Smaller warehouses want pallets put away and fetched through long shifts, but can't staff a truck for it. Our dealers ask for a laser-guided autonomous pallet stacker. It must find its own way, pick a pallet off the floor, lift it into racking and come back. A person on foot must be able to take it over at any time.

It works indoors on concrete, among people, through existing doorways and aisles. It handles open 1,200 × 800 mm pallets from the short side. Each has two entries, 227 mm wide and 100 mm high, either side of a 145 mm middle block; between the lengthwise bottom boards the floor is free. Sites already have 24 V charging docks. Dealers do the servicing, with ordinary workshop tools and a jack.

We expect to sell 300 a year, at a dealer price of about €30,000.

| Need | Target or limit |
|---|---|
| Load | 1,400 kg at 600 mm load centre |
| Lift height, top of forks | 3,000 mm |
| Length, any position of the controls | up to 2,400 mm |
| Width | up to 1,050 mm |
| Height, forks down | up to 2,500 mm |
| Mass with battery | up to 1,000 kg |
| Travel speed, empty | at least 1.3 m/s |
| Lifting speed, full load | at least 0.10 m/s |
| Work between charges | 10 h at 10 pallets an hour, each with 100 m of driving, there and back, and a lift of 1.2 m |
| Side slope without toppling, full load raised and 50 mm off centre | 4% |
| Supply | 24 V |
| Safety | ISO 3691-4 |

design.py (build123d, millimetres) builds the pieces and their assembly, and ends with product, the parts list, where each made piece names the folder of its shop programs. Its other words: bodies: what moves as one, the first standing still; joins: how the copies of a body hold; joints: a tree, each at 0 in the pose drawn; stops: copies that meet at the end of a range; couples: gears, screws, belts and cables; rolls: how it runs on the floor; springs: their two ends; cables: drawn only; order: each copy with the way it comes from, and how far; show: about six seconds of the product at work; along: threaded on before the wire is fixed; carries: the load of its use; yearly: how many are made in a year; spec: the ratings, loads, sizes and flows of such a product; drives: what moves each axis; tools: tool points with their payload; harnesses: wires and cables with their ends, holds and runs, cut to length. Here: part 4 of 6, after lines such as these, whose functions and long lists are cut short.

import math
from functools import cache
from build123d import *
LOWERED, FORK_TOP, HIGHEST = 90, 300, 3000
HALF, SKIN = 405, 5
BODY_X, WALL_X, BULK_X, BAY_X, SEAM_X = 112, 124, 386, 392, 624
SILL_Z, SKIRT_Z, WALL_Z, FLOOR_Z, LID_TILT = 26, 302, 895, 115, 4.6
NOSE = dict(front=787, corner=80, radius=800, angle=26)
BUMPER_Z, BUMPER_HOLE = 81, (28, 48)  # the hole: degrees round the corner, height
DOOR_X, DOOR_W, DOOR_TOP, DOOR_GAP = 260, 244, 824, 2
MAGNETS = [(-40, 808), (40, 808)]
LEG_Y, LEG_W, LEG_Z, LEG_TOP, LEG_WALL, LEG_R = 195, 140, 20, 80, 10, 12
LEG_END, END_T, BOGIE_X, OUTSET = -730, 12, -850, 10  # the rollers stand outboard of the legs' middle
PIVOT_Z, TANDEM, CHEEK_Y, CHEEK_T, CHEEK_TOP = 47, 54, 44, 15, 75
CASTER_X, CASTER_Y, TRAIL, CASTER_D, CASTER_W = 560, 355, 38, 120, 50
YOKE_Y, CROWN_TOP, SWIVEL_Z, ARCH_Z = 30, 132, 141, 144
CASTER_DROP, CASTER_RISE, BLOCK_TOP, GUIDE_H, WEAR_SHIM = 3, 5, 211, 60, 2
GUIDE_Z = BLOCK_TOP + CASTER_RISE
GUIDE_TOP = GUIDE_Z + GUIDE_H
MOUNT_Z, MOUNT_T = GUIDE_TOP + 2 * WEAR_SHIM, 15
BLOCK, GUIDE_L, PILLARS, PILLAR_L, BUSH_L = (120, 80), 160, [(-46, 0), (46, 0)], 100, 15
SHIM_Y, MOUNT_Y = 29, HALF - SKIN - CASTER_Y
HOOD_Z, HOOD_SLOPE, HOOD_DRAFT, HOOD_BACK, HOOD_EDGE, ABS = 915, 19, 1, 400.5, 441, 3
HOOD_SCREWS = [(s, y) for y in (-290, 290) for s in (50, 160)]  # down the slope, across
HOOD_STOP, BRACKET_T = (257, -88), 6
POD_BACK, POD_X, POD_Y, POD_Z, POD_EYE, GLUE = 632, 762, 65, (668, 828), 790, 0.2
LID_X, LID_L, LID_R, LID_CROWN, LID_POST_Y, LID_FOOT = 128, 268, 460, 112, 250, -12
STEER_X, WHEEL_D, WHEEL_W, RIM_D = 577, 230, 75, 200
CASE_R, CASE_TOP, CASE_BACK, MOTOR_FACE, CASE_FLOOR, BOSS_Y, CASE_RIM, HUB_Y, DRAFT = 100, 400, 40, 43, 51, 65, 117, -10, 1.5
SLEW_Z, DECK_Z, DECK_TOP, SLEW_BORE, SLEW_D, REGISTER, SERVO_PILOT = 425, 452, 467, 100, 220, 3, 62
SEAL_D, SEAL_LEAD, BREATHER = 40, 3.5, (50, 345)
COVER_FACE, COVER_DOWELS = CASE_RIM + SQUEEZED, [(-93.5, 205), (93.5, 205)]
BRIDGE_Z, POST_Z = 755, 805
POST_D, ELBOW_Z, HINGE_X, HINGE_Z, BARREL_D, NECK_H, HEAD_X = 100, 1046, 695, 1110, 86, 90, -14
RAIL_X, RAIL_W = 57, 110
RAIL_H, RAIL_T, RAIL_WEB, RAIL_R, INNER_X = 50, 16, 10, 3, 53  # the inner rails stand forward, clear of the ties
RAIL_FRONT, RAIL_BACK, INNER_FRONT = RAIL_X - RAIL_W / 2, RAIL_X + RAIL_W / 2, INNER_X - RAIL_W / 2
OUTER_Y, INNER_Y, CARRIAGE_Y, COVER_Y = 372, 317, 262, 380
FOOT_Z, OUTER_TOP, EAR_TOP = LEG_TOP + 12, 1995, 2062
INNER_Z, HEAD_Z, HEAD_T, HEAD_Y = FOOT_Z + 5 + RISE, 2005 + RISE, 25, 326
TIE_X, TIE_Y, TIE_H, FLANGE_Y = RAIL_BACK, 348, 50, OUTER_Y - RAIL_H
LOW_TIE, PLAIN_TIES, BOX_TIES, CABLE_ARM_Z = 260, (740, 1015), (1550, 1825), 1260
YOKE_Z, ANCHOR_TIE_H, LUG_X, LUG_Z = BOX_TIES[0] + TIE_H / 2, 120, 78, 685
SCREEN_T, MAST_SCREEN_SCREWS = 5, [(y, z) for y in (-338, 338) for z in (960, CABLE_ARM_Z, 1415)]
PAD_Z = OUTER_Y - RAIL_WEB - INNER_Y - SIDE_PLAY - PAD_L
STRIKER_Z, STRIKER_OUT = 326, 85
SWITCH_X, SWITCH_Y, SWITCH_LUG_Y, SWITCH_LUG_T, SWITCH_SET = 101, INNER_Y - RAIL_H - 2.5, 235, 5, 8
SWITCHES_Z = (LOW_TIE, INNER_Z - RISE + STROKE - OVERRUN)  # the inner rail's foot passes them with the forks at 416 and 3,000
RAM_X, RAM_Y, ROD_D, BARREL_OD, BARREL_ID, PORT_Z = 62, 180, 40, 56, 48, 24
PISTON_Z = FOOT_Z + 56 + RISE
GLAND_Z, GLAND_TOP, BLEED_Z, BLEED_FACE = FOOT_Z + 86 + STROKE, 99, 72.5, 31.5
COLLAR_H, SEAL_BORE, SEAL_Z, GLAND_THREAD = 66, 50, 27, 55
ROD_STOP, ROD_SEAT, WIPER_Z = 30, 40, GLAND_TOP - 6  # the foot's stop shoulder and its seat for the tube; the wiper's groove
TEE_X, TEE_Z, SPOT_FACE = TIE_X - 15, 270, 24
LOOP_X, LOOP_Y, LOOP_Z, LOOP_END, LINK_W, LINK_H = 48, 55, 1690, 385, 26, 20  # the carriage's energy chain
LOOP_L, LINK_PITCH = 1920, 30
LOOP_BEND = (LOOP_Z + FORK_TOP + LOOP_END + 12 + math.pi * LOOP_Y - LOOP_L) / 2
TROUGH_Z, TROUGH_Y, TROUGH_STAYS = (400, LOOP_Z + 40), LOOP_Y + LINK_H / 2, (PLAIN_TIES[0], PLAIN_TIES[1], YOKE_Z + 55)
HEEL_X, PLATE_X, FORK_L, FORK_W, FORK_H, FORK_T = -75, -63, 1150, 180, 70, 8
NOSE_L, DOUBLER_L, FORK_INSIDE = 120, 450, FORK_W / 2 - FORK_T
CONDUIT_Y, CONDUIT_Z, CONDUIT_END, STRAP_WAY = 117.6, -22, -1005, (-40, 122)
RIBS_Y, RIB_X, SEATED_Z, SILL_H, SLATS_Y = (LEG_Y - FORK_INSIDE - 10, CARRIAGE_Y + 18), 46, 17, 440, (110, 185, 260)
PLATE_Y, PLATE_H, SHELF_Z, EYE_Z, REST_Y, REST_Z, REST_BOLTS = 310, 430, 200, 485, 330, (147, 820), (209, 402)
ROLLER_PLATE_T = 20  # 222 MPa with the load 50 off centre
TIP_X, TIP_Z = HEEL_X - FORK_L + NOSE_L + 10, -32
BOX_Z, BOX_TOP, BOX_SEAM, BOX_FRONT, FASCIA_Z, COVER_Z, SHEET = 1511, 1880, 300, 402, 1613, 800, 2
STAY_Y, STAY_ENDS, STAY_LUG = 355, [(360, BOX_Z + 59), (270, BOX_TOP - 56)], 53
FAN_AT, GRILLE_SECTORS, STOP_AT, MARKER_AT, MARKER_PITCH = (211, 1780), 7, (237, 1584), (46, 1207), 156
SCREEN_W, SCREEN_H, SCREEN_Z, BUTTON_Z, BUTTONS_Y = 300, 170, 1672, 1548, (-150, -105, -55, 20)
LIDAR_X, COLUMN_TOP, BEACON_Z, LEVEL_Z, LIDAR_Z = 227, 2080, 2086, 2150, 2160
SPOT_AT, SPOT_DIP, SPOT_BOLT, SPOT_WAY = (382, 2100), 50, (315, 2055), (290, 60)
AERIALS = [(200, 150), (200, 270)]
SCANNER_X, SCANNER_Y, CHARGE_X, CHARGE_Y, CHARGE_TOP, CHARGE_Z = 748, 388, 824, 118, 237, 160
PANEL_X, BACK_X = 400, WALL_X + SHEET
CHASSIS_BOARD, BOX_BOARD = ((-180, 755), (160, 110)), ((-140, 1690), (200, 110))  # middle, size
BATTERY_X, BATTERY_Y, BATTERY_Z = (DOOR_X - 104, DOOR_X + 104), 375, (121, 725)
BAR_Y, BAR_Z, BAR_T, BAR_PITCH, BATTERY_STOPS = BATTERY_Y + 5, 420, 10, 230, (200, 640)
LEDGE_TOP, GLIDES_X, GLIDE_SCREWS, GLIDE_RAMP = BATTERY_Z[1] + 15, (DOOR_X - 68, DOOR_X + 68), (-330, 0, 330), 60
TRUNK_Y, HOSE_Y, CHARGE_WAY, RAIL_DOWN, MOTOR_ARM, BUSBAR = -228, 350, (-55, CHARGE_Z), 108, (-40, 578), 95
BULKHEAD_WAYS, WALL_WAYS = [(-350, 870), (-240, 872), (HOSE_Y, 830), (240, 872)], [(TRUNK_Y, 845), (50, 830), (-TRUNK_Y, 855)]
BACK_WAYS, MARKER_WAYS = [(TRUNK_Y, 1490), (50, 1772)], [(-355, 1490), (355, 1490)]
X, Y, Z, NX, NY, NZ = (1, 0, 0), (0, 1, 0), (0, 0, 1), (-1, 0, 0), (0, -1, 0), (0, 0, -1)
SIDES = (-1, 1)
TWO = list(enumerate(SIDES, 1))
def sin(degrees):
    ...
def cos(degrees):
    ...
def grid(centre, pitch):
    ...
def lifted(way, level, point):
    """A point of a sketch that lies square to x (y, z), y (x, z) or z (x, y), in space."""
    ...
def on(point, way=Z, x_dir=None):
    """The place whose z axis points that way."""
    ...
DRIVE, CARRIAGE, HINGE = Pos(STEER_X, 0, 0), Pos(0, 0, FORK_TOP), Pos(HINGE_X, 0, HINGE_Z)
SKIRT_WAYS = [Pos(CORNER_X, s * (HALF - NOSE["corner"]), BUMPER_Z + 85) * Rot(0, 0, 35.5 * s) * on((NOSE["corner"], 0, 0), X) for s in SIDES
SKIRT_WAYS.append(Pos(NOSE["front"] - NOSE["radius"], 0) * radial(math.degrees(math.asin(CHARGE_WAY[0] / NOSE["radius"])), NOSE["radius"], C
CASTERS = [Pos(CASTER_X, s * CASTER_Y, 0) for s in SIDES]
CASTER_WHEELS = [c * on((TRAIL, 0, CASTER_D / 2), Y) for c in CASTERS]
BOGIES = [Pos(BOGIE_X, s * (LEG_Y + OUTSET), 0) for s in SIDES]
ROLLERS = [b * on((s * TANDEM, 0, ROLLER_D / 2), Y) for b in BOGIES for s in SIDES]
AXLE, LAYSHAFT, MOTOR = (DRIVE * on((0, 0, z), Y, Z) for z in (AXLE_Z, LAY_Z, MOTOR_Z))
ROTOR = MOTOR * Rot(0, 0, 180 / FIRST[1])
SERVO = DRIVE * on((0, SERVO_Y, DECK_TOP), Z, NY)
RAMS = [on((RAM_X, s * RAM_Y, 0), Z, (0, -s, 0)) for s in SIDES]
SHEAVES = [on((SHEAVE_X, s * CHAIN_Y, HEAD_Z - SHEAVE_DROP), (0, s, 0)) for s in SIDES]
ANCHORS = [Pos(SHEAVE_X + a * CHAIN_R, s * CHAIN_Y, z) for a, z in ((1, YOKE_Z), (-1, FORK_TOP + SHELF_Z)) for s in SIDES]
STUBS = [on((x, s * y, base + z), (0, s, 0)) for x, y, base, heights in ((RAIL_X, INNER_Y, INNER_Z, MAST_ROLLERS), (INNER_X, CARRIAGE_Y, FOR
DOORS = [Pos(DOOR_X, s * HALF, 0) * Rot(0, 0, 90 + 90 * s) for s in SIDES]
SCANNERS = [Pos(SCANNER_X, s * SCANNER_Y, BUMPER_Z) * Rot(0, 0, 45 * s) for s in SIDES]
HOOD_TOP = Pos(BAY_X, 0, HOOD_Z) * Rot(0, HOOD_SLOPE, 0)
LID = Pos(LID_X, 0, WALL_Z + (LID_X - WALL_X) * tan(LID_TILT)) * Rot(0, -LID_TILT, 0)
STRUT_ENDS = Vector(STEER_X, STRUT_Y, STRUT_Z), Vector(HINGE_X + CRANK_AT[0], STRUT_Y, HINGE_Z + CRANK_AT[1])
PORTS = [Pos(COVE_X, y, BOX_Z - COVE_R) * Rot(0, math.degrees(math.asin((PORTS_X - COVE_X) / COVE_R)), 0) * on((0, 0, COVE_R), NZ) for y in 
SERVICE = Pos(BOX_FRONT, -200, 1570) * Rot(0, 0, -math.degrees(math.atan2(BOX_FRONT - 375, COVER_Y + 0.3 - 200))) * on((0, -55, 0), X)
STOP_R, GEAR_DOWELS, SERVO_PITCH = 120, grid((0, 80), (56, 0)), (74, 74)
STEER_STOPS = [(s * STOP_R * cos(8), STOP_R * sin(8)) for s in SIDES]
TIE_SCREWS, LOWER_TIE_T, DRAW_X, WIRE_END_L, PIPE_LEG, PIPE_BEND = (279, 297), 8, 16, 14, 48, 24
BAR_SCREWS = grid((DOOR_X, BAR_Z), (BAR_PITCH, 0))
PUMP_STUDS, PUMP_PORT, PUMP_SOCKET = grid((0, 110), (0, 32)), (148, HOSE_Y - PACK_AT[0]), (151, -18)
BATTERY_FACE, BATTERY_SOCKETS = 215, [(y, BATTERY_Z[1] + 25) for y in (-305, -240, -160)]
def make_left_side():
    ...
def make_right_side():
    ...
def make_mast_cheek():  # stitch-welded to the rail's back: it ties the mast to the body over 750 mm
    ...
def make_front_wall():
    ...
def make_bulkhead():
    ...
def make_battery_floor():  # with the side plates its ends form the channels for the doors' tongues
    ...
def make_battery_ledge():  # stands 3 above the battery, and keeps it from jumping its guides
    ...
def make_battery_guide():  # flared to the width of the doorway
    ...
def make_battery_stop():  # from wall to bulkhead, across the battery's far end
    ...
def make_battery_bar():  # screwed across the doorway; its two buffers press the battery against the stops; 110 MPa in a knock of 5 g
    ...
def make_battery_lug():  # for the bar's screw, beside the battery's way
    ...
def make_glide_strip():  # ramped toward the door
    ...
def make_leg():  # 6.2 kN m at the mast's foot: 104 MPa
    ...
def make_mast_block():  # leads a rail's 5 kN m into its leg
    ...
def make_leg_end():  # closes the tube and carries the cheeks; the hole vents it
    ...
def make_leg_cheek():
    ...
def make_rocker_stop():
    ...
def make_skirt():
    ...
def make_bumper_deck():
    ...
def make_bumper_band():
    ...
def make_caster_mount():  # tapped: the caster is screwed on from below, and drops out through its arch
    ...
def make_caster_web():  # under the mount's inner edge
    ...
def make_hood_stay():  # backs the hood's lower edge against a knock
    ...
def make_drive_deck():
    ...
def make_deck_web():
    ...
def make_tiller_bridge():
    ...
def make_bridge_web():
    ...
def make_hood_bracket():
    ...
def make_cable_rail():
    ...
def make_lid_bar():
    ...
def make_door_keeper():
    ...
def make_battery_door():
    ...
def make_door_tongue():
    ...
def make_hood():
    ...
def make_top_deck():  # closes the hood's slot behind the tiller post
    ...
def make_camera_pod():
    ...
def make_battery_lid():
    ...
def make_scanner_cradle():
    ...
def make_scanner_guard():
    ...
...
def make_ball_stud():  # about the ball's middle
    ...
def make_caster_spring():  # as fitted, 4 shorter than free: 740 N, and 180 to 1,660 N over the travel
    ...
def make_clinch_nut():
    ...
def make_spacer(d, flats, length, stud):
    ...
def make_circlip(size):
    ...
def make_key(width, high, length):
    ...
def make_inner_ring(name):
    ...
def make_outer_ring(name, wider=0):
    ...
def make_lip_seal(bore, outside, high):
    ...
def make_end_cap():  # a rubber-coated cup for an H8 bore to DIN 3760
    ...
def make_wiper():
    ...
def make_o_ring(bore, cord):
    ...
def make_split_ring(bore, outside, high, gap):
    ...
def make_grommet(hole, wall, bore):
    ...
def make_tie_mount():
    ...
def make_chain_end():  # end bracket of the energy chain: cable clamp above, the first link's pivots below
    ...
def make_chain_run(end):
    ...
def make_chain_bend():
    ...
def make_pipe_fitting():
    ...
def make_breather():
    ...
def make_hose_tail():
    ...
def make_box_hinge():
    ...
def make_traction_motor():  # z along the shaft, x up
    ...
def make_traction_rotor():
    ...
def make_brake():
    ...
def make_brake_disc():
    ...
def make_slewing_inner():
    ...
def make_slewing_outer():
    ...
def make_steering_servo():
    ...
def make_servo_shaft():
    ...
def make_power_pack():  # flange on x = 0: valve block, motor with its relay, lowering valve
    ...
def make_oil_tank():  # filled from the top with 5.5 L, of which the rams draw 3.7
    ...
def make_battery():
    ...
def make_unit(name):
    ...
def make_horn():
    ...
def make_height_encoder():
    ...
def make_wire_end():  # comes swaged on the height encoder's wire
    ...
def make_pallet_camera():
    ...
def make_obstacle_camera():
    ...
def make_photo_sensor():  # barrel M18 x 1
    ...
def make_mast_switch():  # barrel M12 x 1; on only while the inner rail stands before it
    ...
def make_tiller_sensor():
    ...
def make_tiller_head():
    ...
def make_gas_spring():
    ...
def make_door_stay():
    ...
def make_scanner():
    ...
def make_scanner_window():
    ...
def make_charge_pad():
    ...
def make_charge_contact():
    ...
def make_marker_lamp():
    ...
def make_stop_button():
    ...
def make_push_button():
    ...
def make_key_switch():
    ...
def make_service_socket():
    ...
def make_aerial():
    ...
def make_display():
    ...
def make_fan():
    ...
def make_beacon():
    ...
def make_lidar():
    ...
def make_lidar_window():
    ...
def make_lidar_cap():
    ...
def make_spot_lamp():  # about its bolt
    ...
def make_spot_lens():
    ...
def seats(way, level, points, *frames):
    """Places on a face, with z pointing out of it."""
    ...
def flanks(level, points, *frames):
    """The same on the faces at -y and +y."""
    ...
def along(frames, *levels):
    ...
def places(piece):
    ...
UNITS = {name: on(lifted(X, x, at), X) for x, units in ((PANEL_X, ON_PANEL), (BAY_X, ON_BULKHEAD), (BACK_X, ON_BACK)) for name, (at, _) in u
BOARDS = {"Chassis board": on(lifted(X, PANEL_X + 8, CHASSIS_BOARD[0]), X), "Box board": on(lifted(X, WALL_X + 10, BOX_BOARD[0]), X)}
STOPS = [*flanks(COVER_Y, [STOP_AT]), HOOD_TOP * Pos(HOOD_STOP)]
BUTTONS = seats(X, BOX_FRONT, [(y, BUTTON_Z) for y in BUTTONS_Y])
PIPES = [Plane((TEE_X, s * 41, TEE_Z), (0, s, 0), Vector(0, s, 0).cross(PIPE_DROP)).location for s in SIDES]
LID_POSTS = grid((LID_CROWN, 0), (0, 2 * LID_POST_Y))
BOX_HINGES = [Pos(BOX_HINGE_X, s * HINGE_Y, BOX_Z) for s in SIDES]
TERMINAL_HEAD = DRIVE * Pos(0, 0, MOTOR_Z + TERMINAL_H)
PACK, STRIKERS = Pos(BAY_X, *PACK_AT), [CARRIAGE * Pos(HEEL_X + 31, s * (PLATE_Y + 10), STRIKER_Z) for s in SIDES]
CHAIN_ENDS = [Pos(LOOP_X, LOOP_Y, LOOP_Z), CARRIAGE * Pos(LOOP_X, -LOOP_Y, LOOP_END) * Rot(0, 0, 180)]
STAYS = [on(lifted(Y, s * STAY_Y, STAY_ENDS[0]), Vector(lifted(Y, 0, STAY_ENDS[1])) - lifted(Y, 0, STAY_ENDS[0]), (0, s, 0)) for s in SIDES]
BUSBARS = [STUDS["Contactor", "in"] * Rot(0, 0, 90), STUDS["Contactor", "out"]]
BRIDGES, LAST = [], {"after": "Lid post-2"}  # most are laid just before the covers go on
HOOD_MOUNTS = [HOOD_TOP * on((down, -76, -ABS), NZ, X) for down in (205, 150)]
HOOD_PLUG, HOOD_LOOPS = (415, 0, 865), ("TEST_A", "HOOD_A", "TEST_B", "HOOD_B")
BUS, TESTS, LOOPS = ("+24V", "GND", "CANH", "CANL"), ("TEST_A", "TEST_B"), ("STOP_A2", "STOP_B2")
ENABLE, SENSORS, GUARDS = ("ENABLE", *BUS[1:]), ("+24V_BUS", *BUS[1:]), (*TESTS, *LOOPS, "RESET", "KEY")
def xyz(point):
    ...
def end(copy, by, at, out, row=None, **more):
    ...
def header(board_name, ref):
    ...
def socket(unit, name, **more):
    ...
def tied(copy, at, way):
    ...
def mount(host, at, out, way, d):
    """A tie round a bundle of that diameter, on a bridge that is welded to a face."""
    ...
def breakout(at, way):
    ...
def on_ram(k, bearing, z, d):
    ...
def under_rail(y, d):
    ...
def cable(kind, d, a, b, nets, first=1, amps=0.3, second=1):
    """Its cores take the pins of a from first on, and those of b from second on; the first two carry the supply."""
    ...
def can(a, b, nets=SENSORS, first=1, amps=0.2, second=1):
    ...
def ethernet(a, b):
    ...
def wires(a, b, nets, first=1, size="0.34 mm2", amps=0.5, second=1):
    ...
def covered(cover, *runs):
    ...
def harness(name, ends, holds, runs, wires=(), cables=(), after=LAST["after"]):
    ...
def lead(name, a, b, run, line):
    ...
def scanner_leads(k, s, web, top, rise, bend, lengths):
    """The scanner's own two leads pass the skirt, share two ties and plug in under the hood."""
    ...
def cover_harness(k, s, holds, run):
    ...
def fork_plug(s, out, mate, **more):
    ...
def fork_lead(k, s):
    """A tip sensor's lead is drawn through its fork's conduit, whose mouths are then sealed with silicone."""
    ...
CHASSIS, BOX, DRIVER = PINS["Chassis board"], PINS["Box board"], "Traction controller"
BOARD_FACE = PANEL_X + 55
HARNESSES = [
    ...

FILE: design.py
    harness(
        "Tiller",
        {"board": header("Chassis board", "J6") | {"fitted_in_place": True}, "head": end("Tiller head-1", "lead", (HINGE_X + HEAD_X, -7, HINGE_Z + NECK_H - 30), NZ), "sensor": end("Tiller sensor-1", "JST PA 4", (STEER_X - 72, -18, BRIDGE_Z - 22), NY, X)},
        {"bridge": mount("Tiller bridge-1", (455, -45, BRIDGE_Z - 10), NZ, Y, 5.3)},
        [["board", 105, "bridge", 720, [490, 5, 690], [555, 0, 680], [STEER_X, 0, 760], [STEER_X + 5, -9, 1030], [625, -10, 1080], [668, -9, 1120], "head"], ["board", 145, [472, -68, 732], "sensor"]],
        cables=[can("board", "head"), can("board", "sensor", first=5)]),
    harness(
        "Panel loom",
        {"board": header("Chassis board", "J3"), "traction": socket(DRIVER, "bus"),
         "coil": end("Contactor-1", "spade 6.3", (BOARD_FACE, -330, 610), X, Y, pitch=12), "horn": end("Horn-1", "spade 6.3", (BAY_X + 36, -310, 380), X, Y, pitch=12)},
        {"r1": under_rail(-255, 10), "l1": breakout((500, -285, 720), Z), "l2": mount("Deck web-1", (520, -220, 430), NY, Z, 4)},
        [["board", 130, "r1"], *covered("braid", ["r1", 165, [495, -295, 810], "l1"]), ["l1", 130, "traction"], ["l1", 145, "coil"], ["l1", 310, [520, -255, 520], "l2", 165, [500, -280, 370], "horn"]],
        wires("board", "coil", CHASSIS["J3"][4:8], 5, "0.5 mm2") + wires("board", "horn", CHASSIS["J3"][8:], 9, "0.5 mm2", 0.9), [can("board", "traction", ENABLE, amps=1.2)], "Height encoder-1"),
    harness(
        "Chassis loom",
        {**{name: header("Chassis board", f"J{k}") for k, name in ((1, "supply"), (2, "mast"), (4, "right"), (5, "link"))}, "box": header("Box board", "J1") | LAST,
         "converter": socket("Converter", "out"), "switch": socket("Network switch", "supply"), "port": socket("Network switch", 1, keyed="any port will do"), "computer": socket("Computer", "switch", keyed="labelled") | LAST,
         "steering": socket("Steering drive", "bus"), "pack": end("Power pack-1", "Deutsch 3", (PACK * Pos(*PUMP_SOCKET, 140)).position, Z, Y), "safety": socket("Safety controller", "board"),
         "battery": end("Battery-1", "M12 5", (BATTERY_FACE, *BATTERY_SOCKETS[2]), X) | LAST, "height": end("Height encoder-1", "M12 5", (DRAW_X + 32, -27, FOOT_Z + 32), NY, exit=X)},
        {"r2": under_rail(-110, 14), "r3": under_rail(60, 13), "r4": under_rail(185, 8), "s1": breakout((490, 232, 770), Z),
         "way": breakout((BAY_X + 15, *BULKHEAD_WAYS[1]), X), "bay": tied("Lid bar-1", (LID * Pos(190, -LID_POST_Y, LID_FOOT - 15.5)).position, X), "wall": breakout((WALL_X + 30, *WALL_WAYS[0]), X),
         "m1": mount("Plain tie-2", (TIE_X, TRUNK_Y, PLAIN_TIES[1]), NX, Z, 13), "m2": mount("Cable arm-1", (TIE_X, TRUNK_Y, CABLE_ARM_Z), NX, Z, 13), "m3": on_ram(1, -50, 1410, 14), "b1": mount("Box back-1", (BACK_X, -90, 1490), X, Y, 13) | LAST,
         "h1": mount("Plain tie-1", (TIE_X, TRUNK_Y, PLAIN_TIES[0]), NX, Z, 5.3), "h2": mount("Front wall-1", (WALL_X, TRUNK_Y, 500), NX, Z, 5.3), "h3": mount("Mount tie-1", (TIE_X, TRUNK_Y, LOW_TIE), NX, Z, 5.3)},
        [["supply", 120, "r2"], ["right", 130, "r2"], ["link", 190, "r2"], ["mast", 160, [470, -238, 825], "way"], ["r2", 175, [470, -190, 868], "way"],
         ["r3", 215, [485, 95, 760], "converter"], ["r3", 115, "safety"], ["r2", 125, "switch"], ["r2", 130, "port"],
         ["s1", 240, [480, 215, 620], "steering"], ["s1", 110, "pack"], ["bay", 250, [260, -220, 830], [300, -170, 780], "battery"],
         ["b1", 255, [190, -30, 1560], "box"], ["b1", 310, [230, 70, 1560], "computer"], ["wall", 155, [WALL_X, *WALL_WAYS[0]], [92, TRUNK_Y, 800], "h1", 243, "h2", 243, "h3", 330, [112, -205, 135], [112, -120, 115], "height"],
         *covered("braid", ["r2", 172, "r3", 128, "r4", 115, "s1"],
                  ["way", 92, "bay", 180, "wall", 225, [WALL_X, *WALL_WAYS[0]], [88, TRUNK_Y, 900], "m1", 247, "m2", 160, "m3", 270, [WALL_X, *BACK_WAYS[0]], [165, -190, 1490], "b1"])],
        wires("supply", "converter", BUS[:2], size="1 mm2", amps=8) + wires("link", "safety", CHASSIS["J5"][4:11], 5, amps=0.05, second=5) + wires("link", "safety", CHASSIS["J5"][11:], 12, "0.5 mm2", 1.8, 12)
        + wires("right", "pack", CHASSIS["J4"][4:7], 5, "0.5 mm2", 0.9) + wires("right", "switch", CHASSIS["J4"][7:9], 8),
        [cable("4x0.5 screened cable", 6.2, "mast", "box", ("+24V_MAST>+24V", *BUS[1:]), amps=3.6), cable("6x0.25 screened cable", 6.1, "mast", "box", GUARDS, 5, 0.05, 5),
         can("mast", "battery", first=11, second=2), can("mast", "height", first=15, second=2), can("right", "steering", ENABLE),
         can("link", "safety", CHASSIS["J5"][:4], amps=2.1), ethernet("port", "computer")], "Height encoder-1"),
    harness(
        "Mast switches",
        {"safety": socket("Safety controller", "mast"), **{name: end(f"Mast switch-{k}", "lead", (place * Pos(0, 0, -65)).position, NY) for k, name, place in zip((1, 2), ("slow", "limit"), places("Mast switch"))}},
        {"bay": tied("Lid bar-2", (LID * Pos(190, LID_POST_Y, LID_FOOT - 12.5)).position, X), "wall": breakout((WALL_X + 30, *WALL_WAYS[2]), X),
         "u1": mount("Plain tie-2", (TIE_X, -TRUNK_Y, PLAIN_TIES[1]), NX, Z, 4.5), "u2": mount("Cable arm-2", (TIE_X, -TRUNK_Y, CABLE_ARM_Z), NX, Z, 4.5), "u3": mount("Anchor tie-1", (TIE_X, 140, BOX_TIES[0] - 12), NX, Y, 4.5),
         "d1": mount("Plain tie-1", (TIE_X, -TRUNK_Y, PLAIN_TIES[0]), NX, Z, 4.5), "d2": mount("Front wall-1", (WALL_X, -TRUNK_Y, 540), NX, Z, 4.5), "d3": mount("Front wall-1", (WALL_X, 140, 350), NX, Z, 4.5)},
        [*covered("braid", ["safety", 250, [455, 225, 850], [BAY_X, *BULKHEAD_WAYS[3]], "bay", 180, "wall"]),
         ["wall", 205, [WALL_X, *WALL_WAYS[2]], "u1", 248, "u2", 340, [102, 110, 1480], "u3", 64, "limit"], ["wall", 155, [WALL_X, *WALL_WAYS[2]], "d1", 204, "d2", 230, "d3", 125, "slow"]],
        cables=[cable("4x0.25 cable", 4.5, "safety", name, [f"{name.upper()}{net}" for net in ("+", "_A", "-", "_B")], first, 0.05) for name, first in (("slow", 1), ("limit", 6))]),
    *scanner_leads(1, -1, (mount("Deck web-1", (610, -220, 400), NY, Z, 5.4), X), (mount("Tiller bridge-1", (480, -50, BRIDGE_Z), Z, Y, 5.4), NX),
                   [[660, -300, 210]], [[590, -228, 520], [500, -130, 745]], [(325, 490, 210), (320, 490, 100)]),
    *scanner_leads(2, 1, (mount("Drive deck-1", (655, 175, DECK_TOP), Z, Y, 5.4), X), (mount("Bridge web-2", (545, 71, 728), Y, X, 5.4), Z),
                   [[660, 305, 210], [675, 275, 420]], [[650, 110, 540], [610, 90, 700]], [(450, 350, 140), (445, 355, 165)]),
    # The hood's two plugs lie under the top deck, and are pulled through the tiller's slot before the hood comes off.
    harness(
        "Hood stop lead",
        {"safety": socket("Safety controller", "hood"), "plug": {"by": "Deutsch 4", "at": HOOD_PLUG, "out": Y, "row": X, "mates": "Hood.plug"}},
        {"wall": mount("Bulkhead-1", (BAY_X, 80, HOOD_PLUG[2]), X, Y, 5)}, covered("sleeve", ["safety", 125, "wall", 60, "plug"]), wires("safety", "plug", HOOD_LOOPS, amps=0.05)),
    harness(
        "Hood",
        {"stop": end("Stop button-3", "screw", (STOPS[2] * Pos(0, 0, -38)).position, -Plane(HOOD_TOP).z_dir, Y, pitch=4), "camera": end("Obstacle camera-1", "lead", (POD_X - ABS - 24, -20, POD_EYE), NX),
         "plug": {"by": "Deutsch 4", "at": HOOD_PLUG, "out": NY, "row": X, "mates": "Hood stop lead.plug", "after": "@hood"}, "port": socket("Network switch", 2, keyed="any port will do", after="@hood")},
        {f"h{k}": tied(f"Tie mount-{k}", (place * Pos(0, 0, 10)).position, xyz(Plane(place).x_dir)) for k, place in enumerate(HOOD_MOUNTS, 1)},
        [["stop", 75, "h1"], ["camera", 185, [660, -45, 795], "h1", 56, "h2"], ["h2", 140, [490, -50, 825], "port"], {"via": ["h2", 155, [485, -70, 835], [430, -55, 855], "plug"], "cover": "sleeve"}],
        wires("plug", "stop", HOOD_LOOPS, amps=0.05), [ethernet("camera", "port")], "Tie mount-2"),
    cover_harness(1, -1, {}, [120]),
    cover_harness(2, 1, {"middle": mount("Box back-1", (BACK_X, 20, 1590), X, Y, 6)}, [180, "middle", 263]),
    lead("Computer", header("Box board", "J2"), socket("Computer", "supply"), [245, [235, 30, 1688]], can("a", "b", BOX["J2"], amps=2.1)),
    lead("Display", socket("Computer", "display"), end("Display-1", "USB-C", (BOX_FRONT - 36, 20, SCREEN_Z), NX, Y), [430, [250, 240, 1680], [315, 215, 1670], [290, 70, 1670]], {"kind": "USB cable", "d": 4.5, "from": "a", "to": "b", "amps": 1.6}),  # its loop lets the door fold down
    *(lead(f"Aerial {k}", socket("Computer", k, keyed="either aerial will do"), end(f"Aerial-{k}", "lead", (*at, BOX_TOP - 38), NZ), [175, [235, 160 + 50 * k, 1760]], {"kind": "coax", "d": 2.8, "from": "a", "to": "b"}) for k, at in enumerate(AERIALS, 1)),
    harness(
        "Door",
        {"board": header("Box board", "J3"), "computer": socket("Computer", "service", keyed="labelled"), "service": end("Service socket-1", "lead", (SERVICE * Pos(0, 0, -38)).position, -Plane(SERVICE).z_dir),
         **{f"button{k}": end(f"{name}-1", "screw", (place * Pos(0, 0, -38)).position, NX, Y, pitch=6) for k, (name, place) in enumerate(zip(("Reset button", "Pause button", "Key switch", "Start button"), BUTTONS))}},
        {"sill": mount("Box belly-1", (331, 80, BOX_Z + SHEET), Z, Y, 9)},
        [*covered("sleeve", ["board", 460, [250, -60, 1620], [290, 130, 1560], "sill"]), ["computer", 220, [290, 150, 1580], "sill"], ["sill", 390, [300, -150, 1535], [300, -220, 1565], "service"],
         ["sill", 275, [320, -125, 1530], "button0"], ["sill", 225, [325, -80, 1530], "button1"], ["sill", 165, [330, -30, 1530], "button2"], ["sill", 110, "button3"]],
        [wire for k in range(4) for wire in wires("board", f"button{k}", BOX["J3"][2 * k:2 * k + 2], 2 * k + 1, amps=0.02)], [ethernet("computer", "service")]),
    harness(
        "Mast head",
        {"board": header("Box board", "J6") | {"keyed": "by the reach of its harness"}, "computer": socket("Computer", "lidar", keyed="labelled"), "lidar": end("Lidar-1", "M12 8", (LIDAR_X, 0, LIDAR_Z), NZ),
         "beacon": end("Beacon-1", "lead", (LIDAR_X - 45, 0, BEACON_Z + 25), X, Y), "spot": end("Spot lamp-1", "lead", (SPOT_AT[0] - 44 * cos(SPOT_DIP), 43, SPOT_AT[1] + 44 * sin(SPOT_DIP)), Y)},
        {"roof": mount("Box roof-1", (LIDAR_X, -70, BOX_TOP - 3), NZ, Y, 9), "column": breakout((LIDAR_X, 0, COLUMN_TOP - 40), Z)},
        [*covered("sleeve", ["board", 205, [215, -125, 1800], "roof", 225, [LIDAR_X, -5, BOX_TOP + 20], "column"]), ["column", 85, "lidar"], ["column", 100, "beacon"], ["computer", 385, [260, 60, 1790], [260, -110, 1840], "roof"],
         ["roof", 460, [265, 25, 1845], [*SPOT_WAY, BOX_TOP], [320, 70, 2060], "spot"]],
        wires("board", "lidar", BOX["J6"][:2]) + wires("board", "beacon", BOX["J6"][2:4], 3), [cable("2x0.34 cable", 4, "board", "spot", BOX["J6"][4:], 5), ethernet("computer", "lidar")]),
    harness(
        "Carriage",
        {"board": header("Box board", "J7") | {"fitted_in_place": True}, "computer": socket("Computer", "camera", keyed="labelled"), "camera": end("Pallet camera-1", "M12 8", (PLATE_X + 22, 20, FORK_TOP + EYE_Z - 21), NZ),
         "seated": end("Photo sensor-3", "lead", (HEEL_X + 43, 0, FORK_TOP + SEATED_Z + 6), Z), **{f"tip{k}": fork_plug(s, -1, f"Fork {k}.plug") for k, s in TWO}},
        {"way": breakout((BACK_X + 30, *BACK_WAYS[1]), X), **{name: {"by": f"Chain end-{k}", "at": xyz(place.position + (0, 0, 6)), "along": NZ} for k, name, place in zip((1, 2), ("mast", "carriage"), CHAIN_ENDS)},
         "plate": mount("Carriage plate-1", (PLATE_X, -30, FORK_TOP + 320), X, Z, 10), "split": breakout((PLATE_X + 32, 0, FORK_TOP + SHELF_Z - 20), Z),
         **{f"rib{k}": mount("Carriage plate-1", (PLATE_X, s * 79, FORK_TOP + 100), X, Y, 3.5) for k, s in TWO}},
        [["board", 170, [200, -10, 1755], "way"], ["computer", 150, [235, 80, 1760], "way"],
         *covered("braid", ["way", 155, [WALL_X, *BACK_WAYS[1]], "mast"], ["carriage", 240, [0, -52, FORK_TOP + 445], [-48, -38, FORK_TOP + 385], "plate"]),
         {"via": ["mast", LOOP_L, "carriage"], "chain": True},
         ["plate", 245, [-40, 5, FORK_TOP + 270], [-35, 30, FORK_TOP + 330], "camera"], ["plate", 155, "split", 162, "seated"],
         *(["split", 125, f"rib{k}", 62, f"tip{k}"] for k, _ in TWO)],
        cables=[ethernet("computer", "camera"), *(cable("3x0.14 robot cable", 3.5, "board", name, BOX["J7"][3 * k:3 * k + 3], 3 * k + 1, 0.05) for k, name in enumerate(("tip1", "tip2", "seated")))]),
    *(fork_lead(k, s) for k, s in TWO),
]


if __name__ == "__main__":
    def copies(piece, spots):
        return [spot * piece for spot in spots]

    def pair(piece, x, y, z):
        return copies(piece, [Pos(x, s * y, z) for s in SIDES])

    def screws(name):
        return copies(make_screw(name), places(name))

    assembly = Compound(children=[
        make_left_side(),  # Left side-1
        make_right_side(),  # Right side-1
        *pair(make_mast_cheek(), 0, OUTER_Y + 4, 0),  # Mast cheek
        Pos(WALL_X, 0, 0) * make_front_wall(),  # Front wall-1
        Pos(BULK_X, 0, 0) * make_bulkhead(),  # Bulkhead-1
        Pos(WALL_X + SKIN, 0, FLOOR_Z) * make_battery_floor(),  # Battery floor-1
        Pos(BULK_X, 0, LEDGE_TOP) * make_battery_ledge(),  # Battery ledge-1
        *copies(make_battery_guide(), [Pos(x + 2 * s, 0, FLOOR_Z) * Rot(0, 0, 90 + 90 * s) for x, s in zip(BATTERY_X, SIDES)]),  # Battery guide
        *copies(make_battery_stop(), [Pos(0, BATTERY_Y, z) for z in BATTERY_STOPS]),  # Battery stop
        *copies(make_battery_lug(), [Pos(x, -BAR_Y, z) * Rot(0, turn, 0) for (x, z), turn in zip(BAR_SCREWS, (0, -90))]),  # Battery lug
        Pos(DOOR_X, -BAR_Y, BAR_Z) * make_battery_bar(),  # Battery bar-1
        *copies(make_buffer(), seats(NY, -BAR_Y, grid((DOOR_X, BAR_Z), (160, 0)))),  # Battery buffer
        *copies(make_glide_strip(), [Pos(x, 0, FLOOR_Z) for x in GLIDES_X]),  # Glide strip
        *copies(make_countersunk_screw(), places("Countersunk screw")),  # Countersunk screw
        *copies(make_leg(), [Pos(0, s * LEG_Y, (LEG_Z + LEG_TOP) / 2) for s in SIDES]),  # Leg
        *pair(make_mast_block(), 0, LEG_Y + LEG_W / 2 + 50, LEG_TOP),  # Mast block
        *pair(make_leg_end(), LEG_END, LEG_Y, (LEG_Z + LEG_TOP) / 2),  # Leg end
        *copies(make_leg_cheek(), [b * Pos(0, s * (CHEEK_Y + CHEEK_T / 2), 0) for b in BOGIES for s in SIDES]),  # Leg cheek
        *copies(make_rocker_stop(), along(BOGIES, CHEEK_TOP)),  # Rocker stop
        make_skirt(),  # Skirt-1
        *copies(make_hood_stay(), [Pos(NOSE["front"] - NOSE["radius"], 0, SKIRT_Z) * Rot(0, 0, a) * Pos(NOSE["radius"] - SKIN, 0, 0) for a in (-15, 0, 15)]),  # Hood stay
        Pos(0, 0, BUMPER_Z) * make_bumper_deck(),  # Bumper deck-1
        Pos(0, 0, SILL_Z) * make_bumper_band(),  # Bumper band-1
        *copies(make_caster_mount(), along(CASTERS, MOUNT_Z)),  # Caster mount
        *pair(make_caster_web(), BAY_X, CASTER_Y - MOUNT_Y - 3, MOUNT_Z),  # Caster web
        DRIVE * Pos(0, 0, DECK_Z) * make_drive_deck(),  # Drive deck-1
        *pair(make_deck_web(), BAY_X, 216, 0),  # Deck web
        DRIVE * Pos(0, 0, BRIDGE_Z) * make_tiller_bridge(),  # Tiller bridge-1
        *pair(make_bridge_web(), BAY_X, 68, BRIDGE_Z - 10),  # Bridge web
        *pair(make_hood_bracket(), BAY_X, HOOD_SCREWS[-1][1], HOOD_Z),  # Hood bracket
        HOOD_TOP * Pos(RAIL_DOWN, 0, -ABS - BRACKET_T - 4) * make_cable_rail(),  # Cable rail-1
        *copies(make_lid_bar(), [LID * Pos(0, s * LID_POST_Y, LID_FOOT) for s in SIDES]),  # Lid bar
        *copies(make_door_keeper(), DOORS),  # Door keeper
        *copies(make_dowel(12, 5), seats(Y, SKIN, MAGNETS, *DOORS)),  # Magnet
        *copies(make_battery_door(), DOORS),  # Battery door
        *copies(make_door_tongue(), DOORS),  # Door tongue
        make_hood(),  # Hood-1
        HOOD_TOP * make_top_deck(),  # Top deck-1
        make_camera_pod(),  # Camera pod-1
        on((POD_X - ABS, 0, POD_EYE), X) * make_obstacle_camera(),  # Obstacle camera-1
        *copies(make_tapping_screw(), places("Tapping screw")),  # Tapping screw
        LID * make_battery_lid(),  # Battery lid-1
        *copies(make_spacer(6, 13, 70, 8), seats(Z, LID_FOOT, LID_POSTS, LID)),  # Lid post
        *copies(make_scanner_cradle(), SCANNERS),  # Scanner cradle
        *copies(make_scanner(), SCANNERS),  # Scanner
        *copies(make_scanner_window(), [s * Pos(9, 0, 54) for s in SCANNERS]),  # Scanner window
        *copies(make_scanner_guard(), along(SCANNERS, 112)),  # Scanner guard
        Pos(CHARGE_X, 0, BUMPER_Z) * make_charge_housing(),  # Charge housing-1
        on((CHARGE_X, 0, CHARGE_Z), X) * make_charge_pad(),  # Charge pad-1
        *copies(make_charge_contact(), seats(X, CHARGE_X + 24, grid((0, CHARGE_Z), (0, 50)))),  # Charge contact
        *copies(make_rocker(), [b * Pos(0, s * (CHEEK_Y - 4.5), 0) for b in BOGIES for s in SIDES]),  # Rocker
        *copies(make_rocker_pin(), seats(Y, 0, [(0, PIVOT_Z)], *BOGIES)),  # Rocker pin
        *copies(make_roller_axle(), ROLLERS),  # Roller axle
        *copies(make_ring(20.1, 28, 1.5), along(ROLLERS, -35.5, 34)),  # Roller shim
        *copies(make_roller_hub(), ROLLERS),  # Roller hub
        *copies(make_roller_tyre(), ROLLERS),  # Roller tyre
        *copies(make_caster_block(), along(CASTERS, SWIVEL_Z)),  # Caster block
        *copies(make_caster_guide(), along(CASTERS, GUIDE_Z)),  # Caster guide
        *copies(make_ring(16.02, 18.04, BUSH_L), places("Guide bush")),  # Guide bush
        *copies(make_wear_shim(), [c * Pos(0, s * SHIM_Y, GUIDE_TOP + z) for c in CASTERS for z in (0, WEAR_SHIM) for s in SIDES]),  # Wear shim
        *copies(make_caster_spring(), places("Caster spring")),  # Caster spring
        *copies(make_shoulder_screw(), places("Shoulder screw")),  # Shoulder screw
        *copies(make_caster_spindle(), along(CASTERS, SWIVEL_Z)),  # Caster spindle
        *copies(make_caster_crown(), CASTERS),  # Caster crown
        *copies(make_swivel_spacer(), along(CASTERS, SWIVEL_Z + 16)),  # Swivel spacer
        *copies(make_caster_arm(), [c * Pos(0, s * (YOKE_Y + 4), 0) for c in CASTERS for s in SIDES]),  # Caster arm
        *copies(make_caster_axle(), CASTER_WHEELS),  # Caster axle
        *copies(make_caster_spacer(), along(CASTER_WHEELS, -YOKE_Y, 18)),  # Caster spacer
        *copies(make_ring(10.5, 20, 2), places("Arm washer")),  # Arm washer
        *copies(make_caster_hub(), CASTER_WHEELS),  # Caster hub
        *copies(make_caster_tyre(), CASTER_WHEELS),  # Caster tyre
        DRIVE * make_gear_case(),  # Gear case-1
        DRIVE * Pos(0, COVER_FACE, 0) * make_gear_cover(),  # Gear cover-1
        DRIVE * Pos(0, CASE_RIM, 0) * make_cover_gasket(),  # Cover gasket-1
        MOTOR * Pos(0, 0, MOTOR_FACE) * make_motor_gasket(),  # Motor gasket-1
        *copies(make_dowel(5, 20), places("Cover dowel")),  # Cover dowel
        *copies(make_ring(12.2, 18, 1.5), places("Plug washer")),  # Plug washer
        AXLE * make_wheel_shaft(),  # Wheel shaft-1
        AXLE * Pos(0, 0, 60) * make_wheel_gear(),  # Wheel gear-1
        *copies(make_key(8, 7, 32), [AXLE * Rot(0, 0, a) * Pos(11, 0, 76.2) for a in (0, 180)]),  # Wheel key
        *copies(make_bearing_spacer(), along([AXLE], 16) + along(CASTERS, SWIVEL_Z + 16)),  # Bearing spacer
        AXLE * on((0, 0, HUB_Y + 5), NZ) * make_lip_seal(SEAL_D - 1.4, 52, 5),  # Oil seal-1
        LAYSHAFT * Pos(0, 0, CASE_BACK) * make_end_cap(),  # End cap-1
        DRIVE * on(lifted(Y, COVER_FACE + 20, BREATHER), Y) * make_breather(),  # Breather-1
        AXLE * make_wheel_hub(),  # Wheel hub-1
        AXLE * make_drive_tyre(),  # Drive tyre-1
        LAYSHAFT * make_layshaft(),  # Layshaft-1
        LAYSHAFT * Pos(0, 0, 99) * make_lay_gear(),  # Lay gear-1
        *copies(make_key(6, 6, 16), [*(LAYSHAFT * Rot(0, 0, a) * Pos(7.5, 0, 108) for a in (0, 180)), ROTOR * Pos(6.5, 0, -131)]),  # Gear key
        SERVO * Pos(6.5, 0, CASE_TOP + 23 - DECK_TOP) * make_key(6, 6, 32),  # Servo key-1
        MOTOR * make_traction_motor(),  # Traction motor-1
        TERMINAL_HEAD * make_lead_bracket(),  # Lead bracket-1
        *copies(make_nut(6, 10, 5.2), places("Terminal nut")),  # Terminal nut
        ROTOR * make_traction_rotor(),  # Traction rotor-1
        ROTOR * Pos(0, 0, 98) * make_motor_pinion(),  # Motor pinion-1
        ROTOR * Pos(4, 0, 106.5) * make_key(5, 5, 14),  # Rotor key-1
        MOTOR * Pos(0, 0, -120) * make_brake(),  # Brake-1
        ROTOR * Pos(0, 0, -120) * make_brake_disc(),  # Brake disc-1
        *copies(make_dowel(6, 20), places("Gear dowel")),  # Gear dowel
        DRIVE * Pos(0, 0, CASE_TOP) * make_steering_gear(),  # Steering gear-1
        DRIVE * Pos(0, 0, SLEW_Z) * make_slewing_inner(),  # Slewing inner ring-1
        DRIVE * Pos(0, 0, SLEW_Z) * make_slewing_outer(),  # Slewing outer ring-1
        *copies(make_dowel(12, 40), [DRIVE * Pos(0, -STOP_R, CASE_TOP + 5), *seats(Z, DECK_TOP - 40, STEER_STOPS, DRIVE)]),  # Steering stop
        SERVO * make_steering_servo(),  # Steering servo-1
        SERVO * make_servo_shaft(),  # Servo shaft-1
        SERVO * Pos(0, 0, CASE_TOP + 5 - DECK_TOP) * make_steering_pinion(),  # Steering pinion-1
        DRIVE * Pos(0, 0, BRIDGE_Z) * make_tiller_housing(),  # Tiller housing-1

        DRIVE * Pos(0, 0, BRIDGE_Z + 17) * make_o_ring(74, 3.5),  # Friction ring-1
        DRIVE * Pos(0, 0, POST_Z) * make_tiller_post(),  # Tiller post-1
        DRIVE * Pos(0, 0, BRIDGE_Z - 23) * make_ring(75.06, 86, 10),  # Encoder ring-1
        DRIVE * Pos(0, 0, BRIDGE_Z - 10) * make_tiller_sensor(),  # Tiller sensor-1
        DRIVE * Pos(0, 0, ELBOW_Z) * make_tiller_elbow(),  # Tiller elbow-1
        HINGE * make_tiller_neck(),  # Tiller neck-1
        HINGE * Pos(HEAD_X, 0, NECK_H) * make_tiller_head(),  # Tiller head-1
        HINGE * on((0, 0, 0), Y) * make_hinge_pin(),  # Hinge pin-1
        *copies(make_hinge_cap(), flanks(POST_D / 2, [(0, 0)], HINGE)),  # Hinge cap
        *copies(make_dowel(12, 20), places("Tiller stop")),  # Tiller stop
        *copies(make_strut_pin(), [on((end.X, y, end.Z), Y) for end, y in zip(STRUT_ENDS, (-30, -40))]),  # Strut pin
        on(STRUT_ENDS[0], STRUT_ENDS[1] - STRUT_ENDS[0]) * make_gas_spring(),  # Gas spring-1
        Pos(RAIL_X, -OUTER_Y, FOOT_Z) * make_outer_rail(),  # Outer rail-1
        Pos(RAIL_X, OUTER_Y, FOOT_Z) * make_right_outer_rail(),  # Right outer rail-1
        *copies(make_striker_stop(), [Pos(RAIL_FRONT, s * FLANGE_Y, LOWERED + STRIKER_Z - STRIKER_OUT - HEADS["Cap"][12][1] - 10) * Rot(90 - 90 * s, 0, 0) for s in SIDES]),  # Striker stop
        *copies(make_switch_lug(), [Pos(SWITCH_X, SWITCH_LUG_Y, z) for z in SWITCHES_Z]),  # Switch lug
        *copies(make_mast_switch(), places("Mast switch")),  # Mast switch
        *copies(make_nut(12, 17, 4), places("Switch nut")),  # Switch nut
        *pair(make_mast_lug(), LUG_X, OUTER_Y + 4, LUG_Z),  # Mast lug
        *copies(make_marker_pad(), [Pos(x, s * (OUTER_Y + 3), z) for s in SIDES for x, z in grid(MARKER_AT, (0, MARKER_PITCH))]),  # Marker pad
        Pos(0, 0, LEG_TOP) * make_mast_foot(),  # Mast foot-1
        Pos(TIE_X, 0, LOW_TIE) * make_mount_tie(),  # Mount tie-1
        *copies(make_plain_tie(), [Pos(TIE_X, 0, z) for z in PLAIN_TIES]),  # Plain tie
        *copies(make_screen_lug(), [Pos(RAIL_BACK, y, z) for y, z in MAST_SCREEN_SCREWS]),  # Screen lug
        Pos(WALL_X, 0, 0) * make_mast_screen(),  # Mast screen-1
        Pos(TIE_X, 0, BOX_TIES[0]) * make_anchor_tie(),  # Anchor tie-1
        Pos(TIE_X, 0, BOX_TIES[1]) * make_box_tie(),  # Box tie-1
        Pos(0, 0, YOKE_Z) * make_anchor_yoke(),  # Anchor yoke-1
        Pos(LOOP_X, TROUGH_Y, 0) * make_chain_trough(),  # Chain trough-1
        *copies(make_trough_stay(), [Pos(0, TROUGH_Y + 3, z) for z in TROUGH_STAYS]),  # Trough stay
        *copies(make_chain_end(), CHAIN_ENDS),  # Chain end
        CHAIN_ENDS[0] * make_chain_run(CHAIN_ENDS[0]),  # Energy chain fixed run-1
        Pos(LOOP_X, 0, LOOP_BEND) * make_chain_bend(),  # Energy chain bend-1
        CHAIN_ENDS[1] * make_chain_run(CHAIN_ENDS[1]),  # Energy chain moving run-1
        CARRIAGE * Pos(0, -TROUGH_Y, LOOP_END) * make_chain_arm(),  # Chain arm-1
        *pair(make_ram_clamp(), RAM_X, RAM_Y, YOKE_Z),  # Ram clamp
        *copies(make_ram_base(), along(RAMS, FOOT_Z)),  # Ram base
        *copies(make_ram_barrel(), along(RAMS, FOOT_Z + 48)),  # Ram barrel
        *copies(make_ram_collar(), along(RAMS, GLAND_Z)),  # Ram collar
        *copies(make_ram_gland(), along(RAMS, GLAND_Z)),  # Ram gland
        *copies(make_o_ring(46, 2.5), along(RAMS, GLAND_Z + SEAL_Z + 2)),  # O-ring
        *copies(make_split_ring(46, SEAL_BORE, 1.4, 0.3), along(RAMS, GLAND_Z + SEAL_Z + 3.3)),  # Back-up ring
        *copies(make_split_ring(45, BARREL_ID - 0.08, 9.7, 12), along(RAMS, PISTON_Z + 6)),  # Guide ring
        *copies(make_lip_seal(ROD_D - 1, 48, 6), along(RAMS, GLAND_Z + GLAND_TOP - 19.7)),  # Rod seal
        *copies(make_wiper(), along(RAMS, GLAND_Z + WIPER_Z + 0.3)),  # Wiper
        *copies(make_rod_foot(), along(RAMS, PISTON_Z)),  # Rod foot
        *copies(make_ram_rod(), along(RAMS, PISTON_Z + ROD_SEAT)),  # Ram rod
        *copies(make_rod_cap(), along(RAMS, HEAD_Z)),  # Rod cap
        Pos(TEE_X, 0, TEE_Z) * make_tee_block(),  # Tee block-1
        *copies(make_ring(5.2, 9, 1), places("Bleed washer")),  # Bleed washer
        *copies(make_pipe_fitting(), seats(X, 27, [(0, FOOT_Z + PORT_Z)], *RAMS)),  # Burst valve
        *copies(make_pipe_fitting(), [*flanks(25, [(TEE_X, TEE_Z)]), Pos(TEE_X, 0, TEE_Z + 30)]),  # Pipe fitting
        Pos(TEE_X, 0, TEE_Z + 46) * make_hose_tail(),  # Hose tail-1
        *copies(make_oil_pipe(), PIPES),  # Oil pipe
        Pos(DRAW_X + 20, 0, FOOT_Z) * make_height_encoder(),  # Height encoder-1
        CARRIAGE * on((DRAW_X, 0, SHELF_Z), NZ) * make_wire_end(),  # Wire end-1
        Pos(INNER_X, -INNER_Y, INNER_Z) * make_inner_rail(),  # Inner rail-1
        Pos(INNER_X, INNER_Y, INNER_Z) * make_right_inner_rail(),  # Right inner rail-1
        Pos(0, 0, HEAD_Z) * make_head_plate(),  # Head plate-1
        *pair(make_head_stud(), 142, 300, HEAD_Z),  # Head stud
        Pos(INNER_FRONT, 0, INNER_Z) * make_lower_tie(),  # Lower tie-1
        *copies(make_roller_stub(), STUBS),  # Roller stub
        *copies(make_side_pad(), along(STUBS, PAD_Z)),  # Side pad
        *copies(make_pad_screw(), places("Pad screw")),  # Pad screw
        *copies(make_sheave_lug(), [Pos(sheave.position + (0, y, 0)) for sheave in SHEAVES for y in (-25, 25)]),  # Sheave lug
        *copies(make_sheave(), SHEAVES),  # Sheave
        *copies(make_sheave_pin(), SHEAVES),  # Sheave pin
        *copies(make_ring(25, 35, 2), along(SHEAVES, -19, 17)),  # Shim
        *copies(make_chain_anchor(), ANCHORS),  # Chain anchor
        *copies(make_chain_pin(), places("Chain pin")),  # Chain pin
        *copies(make_nut(16, 24, 14.8), along([a * Rot(0, 0, 30) for a in ANCHORS], -14.8, 20)),  # Anchor nut
        *pair(make_fork(), HEEL_X, LEG_Y, FORK_TOP),  # Fork
        *pair(make_fork_nose(), HEEL_X - FORK_L + NOSE_L, LEG_Y, FORK_TOP),  # Fork nose
        *copies(make_fork_doubler(), [Pos(HEEL_X, s * LEG_Y + side * (FORK_INSIDE - FORK_T / 2), FORK_TOP) for s in SIDES for side in SIDES]),  # Fork doubler
        *pair(make_fork_conduit(), 0, CONDUIT_Y, FORK_TOP + CONDUIT_Z),  # Fork conduit
        *pair(make_tip_plate(), TIP_X, LEG_Y, FORK_TOP),  # Tip plate
        *copies(make_photo_sensor(), places("Photo sensor")),  # Photo sensor
        *copies(make_nut(18, 24, 4), places("Sensor nut")),  # Sensor nut
        *copies(make_nut(12, 18, 10.8), places("Striker nut")),  # Striker nut
        CARRIAGE * Pos(HEEL_X, 0, 0) * make_carriage_plate(),  # Carriage plate-1
        *pair(make_roller_plate(), 0, CARRIAGE_Y - ROLLER_PLATE_T / 2, FORK_TOP),  # Roller plate
        CARRIAGE * Pos(0, 0, SHELF_Z) * make_chain_shelf(),  # Chain shelf-1
        *copies(make_heel_rib(), [Pos(PLATE_X, s * y, FORK_TOP) for y in RIBS_Y for s in SIDES]),  # Heel rib
        *pair(make_rib_packer(), PLATE_X, CARRIAGE_Y + 4, FORK_TOP),  # Rib packer
        *copies(make_heel_strap(), [CARRIAGE * Pos(0, 0, 15 - FORK_T) * Rot(90 - 90 * s, 0, 0) for s in SIDES]),  # Heel strap
        CARRIAGE * Pos(PLATE_X, 0, 0) * make_heel_bar(),  # Heel bar-1
        *pair(make_edge_bar(), HEEL_X, PLATE_Y + 10, FORK_TOP),  # Edge bar
        *copies(make_striker_block(), STRIKERS),  # Striker block
        *copies(make_cable_arm(), [*(Pos(TIE_X + 3, s * (MAST_SCREEN_SCREWS[-1][0] - 11), CABLE_ARM_Z) * Rot(0, 0, -90 * s) for s in SIDES), Pos(BAY_X, *MOTOR_ARM) * Rot(90, 0, 0)]),  # Cable arm
        *pair(make_backrest_post(), HEEL_X + 16, REST_Y + 5, FORK_TOP),  # Backrest post
        CARRIAGE * Pos(HEEL_X + 16, 0, REST_Z[1] - 4) * make_backrest_rail(),  # Backrest rail-1
        *copies(make_backrest_sill(), [CARRIAGE * Pos(HEEL_X + 16, 0, SILL_H) * Rot(0, 0, 90 - 90 * s) for s in SIDES]),  # Backrest sill
        *copies(make_backrest_slat(), [CARRIAGE * Pos(HEEL_X + 16, s * y, 0) for s in SIDES for y in SLATS_Y]),  # Backrest slat
        CARRIAGE * on((PLATE_X, 0, EYE_Z), X) * make_pallet_camera(),  # Pallet camera-1
        Pos(0, -COVER_Y, 0) * make_left_cover(),  # Left cover-1
        Pos(0, COVER_Y, 0) * make_right_cover(),  # Right cover-1
        *copies(make_fan_grille(), flanks(COVER_Y, [FAN_AT])),  # Fan grille
        *copies(make_fan(), [place * Rot(180, 0, 0) for place in flanks(COVER_Y - SHEET, [FAN_AT])]),  # Fan
        *copies(make_marker_lamp(), flanks(COVER_Y, [MARKER_AT])),  # Marker lamp
        *copies(make_stop_button(), STOPS),  # Stop button
        Pos(WALL_X, 0, 0) * make_box_back(),  # Box back-1
        Pos(0, 0, BOX_Z) * make_box_belly(),  # Box belly-1
        Pos(0, 0, BOX_TOP) * make_box_roof(),  # Box roof-1
        *pair(make_box_post(), 0, COVER_Y - SHEET - 3, 0),  # Box post
        *copies(make_grommet(20, SHEET + 0.3, 0), along(PORTS, 0.3)),  # Blanking plug
        make_box_door(),  # Box door-1
        *copies(make_door_rib(), [Pos(0, 0, BOX_Z), Pos(0, 0, BOX_TOP - 9)]),  # Door rib
        make_fascia(),  # Fascia-1
        *copies(make_box_hinge(), BOX_HINGES),  # Box hinge
        *copies(make_stay_lug(), [Pos(x, s * (STAY_Y + 14), z) * Rot(0, turn, 0) for (x, z), turn in zip(STAY_ENDS, (0, 180)) for s in SIDES]),  # Stay lug
        *copies(make_ball_stud(), places("Ball stud")),  # Ball stud
        *copies(make_door_stay(), STAYS),  # Door stay
        on((BOX_FRONT, 0, SCREEN_Z), X) * make_display(),  # Display-1
        BUTTONS[0] * make_push_button(),  # Reset button-1
        BUTTONS[1] * make_push_button(),  # Pause button-1
        BUTTONS[2] * make_key_switch(),  # Key switch-1
        BUTTONS[3] * make_push_button(),  # Start button-1
        SERVICE * make_service_socket(),  # Service socket-1
        *copies(make_aerial(), seats(Z, BOX_TOP, AERIALS)),  # Aerial
        Pos(LIDAR_X, 0, BOX_TOP) * make_lidar_column(),  # Lidar column-1
        Pos(LIDAR_X, 0, COLUMN_TOP) * make_column_cap(),  # Column cap-1
        Pos(LIDAR_X, 0, BEACON_Z) * make_beacon(),  # Beacon-1
        Pos(LIDAR_X, 0, LEVEL_Z) * make_lidar_plate(),  # Lidar plate-1
        Pos(LIDAR_X, 0, LIDAR_Z) * make_lidar(),  # Lidar-1
        Pos(LIDAR_X, 0, LIDAR_Z + 34) * make_lidar_window(),  # Lidar window-1
        Pos(LIDAR_X, 0, LIDAR_Z + 78) * make_lidar_cap(),  # Lidar cap-1
        Pos(SPOT_BOLT[0], 0, SPOT_BOLT[1]) * make_lamp_arm(),  # Lamp arm-1
        Pos(SPOT_BOLT[0], 0, SPOT_BOLT[1]) * make_spot_lamp(),  # Spot lamp-1
        on(lifted(Y, 0, SPOT_AT), (cos(SPOT_DIP), 0, -sin(SPOT_DIP))) * make_spot_lens(),  # Spot lens-1
        make_battery(),  # Battery-1
        PACK * make_power_pack(),  # Power pack-1
        PACK * make_oil_tank(),  # Oil tank-1
        Pos(BAY_X, 0, 0) * make_electrical_plate(),  # Electrical plate-1
        UNITS["Traction controller"] * make_unit("Traction controller"),  # Traction controller-1
        UNITS["Contactor"] * make_unit("Contactor"),  # Contactor-1
        UNITS["Main fuse"] * make_unit("Main fuse"),  # Main fuse-1
        UNITS["Steering drive"] * make_unit("Steering drive"),  # Steering drive-1
        UNITS["Converter"] * make_unit("Converter"),  # Converter-1
        UNITS["Safety controller"] * make_unit("Safety controller"),  # Safety controller-1
        UNITS["Network switch"] * make_unit("Network switch"),  # Network switch-1
        UNITS["Horn"] * make_horn(),  # Horn-1
        UNITS["Computer"] * make_unit("Computer"),  # Computer-1
        BOARDS["Chassis board"] * make_chassis_board(),  # Chassis board-1
        BOARDS["Box board"] * make_box_board(),  # Box board-1
        *copies(make_spacer(3, 5.5, 8, 6), seats(X, PANEL_X, board_holes(*CHASSIS_BOARD))),  # Board spacer
        *copies(make_ring(3, 4.2, 10), seats(X, WALL_X, board_holes(*BOX_BOARD))),  # Standoff
        *copies(make_grommet(40, 6, 35), seats(X, BAY_X, BULKHEAD_WAYS)),  # Bulkhead grommet
        *copies(make_grommet(40, SKIN, 35), seats(NX, WALL_X, WALL_WAYS)),  # Wall grommet
        *copies(make_grommet(40, SHEET, 35), seats(X, BACK_X, BACK_WAYS)),  # Box grommet
        *copies(make_grommet(20, 2.3, 14), [*seats(X, BACK_X, MARKER_WAYS), Pos(*SPOT_WAY, BOX_TOP)]),  # Lead grommet
        *copies(make_grommet(24, 6.4, 20), SKIRT_WAYS[:2]),  # Skirt grommet
        SKIRT_WAYS[2] * make_grommet(24, SKIN + 0.1, 20),  # Charge grommet-1
        *copies(make_tie_bridge(), [place for _, place in BRIDGES]),  # Tie bridge
        *copies(make_tie_mount(), HOOD_MOUNTS),  # Tie mount
        *copies(make_busbar(), BUSBARS),  # Busbar
        *copies(make_nut(8, 13, 6.8), places("Stud nut")),  # Stud nut
        *copies(make_ring(6.4, 18, 1.6), places("Cover washer")),  # Cover washer
        *copies(make_clinch_nut(), places("Clinch nut")),  # Clinch nut
        *copies(make_nut(22, 27, 5), places("Panel nut")),  # Panel nut
        *copies(make_inner_ring("Bearing 6204"), places("Bearing 6204")),  # Bearing 6204 inner
        *copies(make_outer_ring("Bearing 6204"), places("Bearing 6204")),  # Bearing 6204 outer
        *copies(make_inner_ring("Bearing 6205"), places("Bearing 6205")),  # Bearing 6205 inner
        *copies(make_outer_ring("Bearing 6205"), places("Bearing 6205")),  # Bearing 6205 outer
        *copies(make_inner_ring("Bearing 6206"), places("Bearing 6206")),  # Bearing 6206 inner
        *copies(make_outer_ring("Bearing 6206"), places("Bearing 6206")),  # Bearing 6206 outer
        *copies(make_inner_ring("Bearing 6815"), places("Bearing 6815")),  # Bearing 6815 inner
        *copies(make_outer_ring("Bearing 6815"), places("Bearing 6815")),  # Bearing 6815 outer
        *copies(make_inner_ring("Mast roller"), places("Mast roller")),  # Mast roller inner
        *copies(make_outer_ring("Mast roller", 5), places("Mast roller")),  # Mast roller outer
        *copies(make_circlip(5), places("Circlip 5")),  # Circlip 5
        *copies(make_circlip(14), places("Circlip 14")),  # Circlip 14
        *copies(make_circlip(20), places("Circlip 20")),  # Circlip 20
        *copies(make_circlip(25), places("Circlip 25")),  # Circlip 25
        *copies(make_circlip(30), places("Circlip 30")),  # Circlip 30
        *copies(make_circlip(35), places("Circlip 35")),  # Circlip 35
        *copies(make_circlip(62), places("Circlip 62")),  # Circlip 62
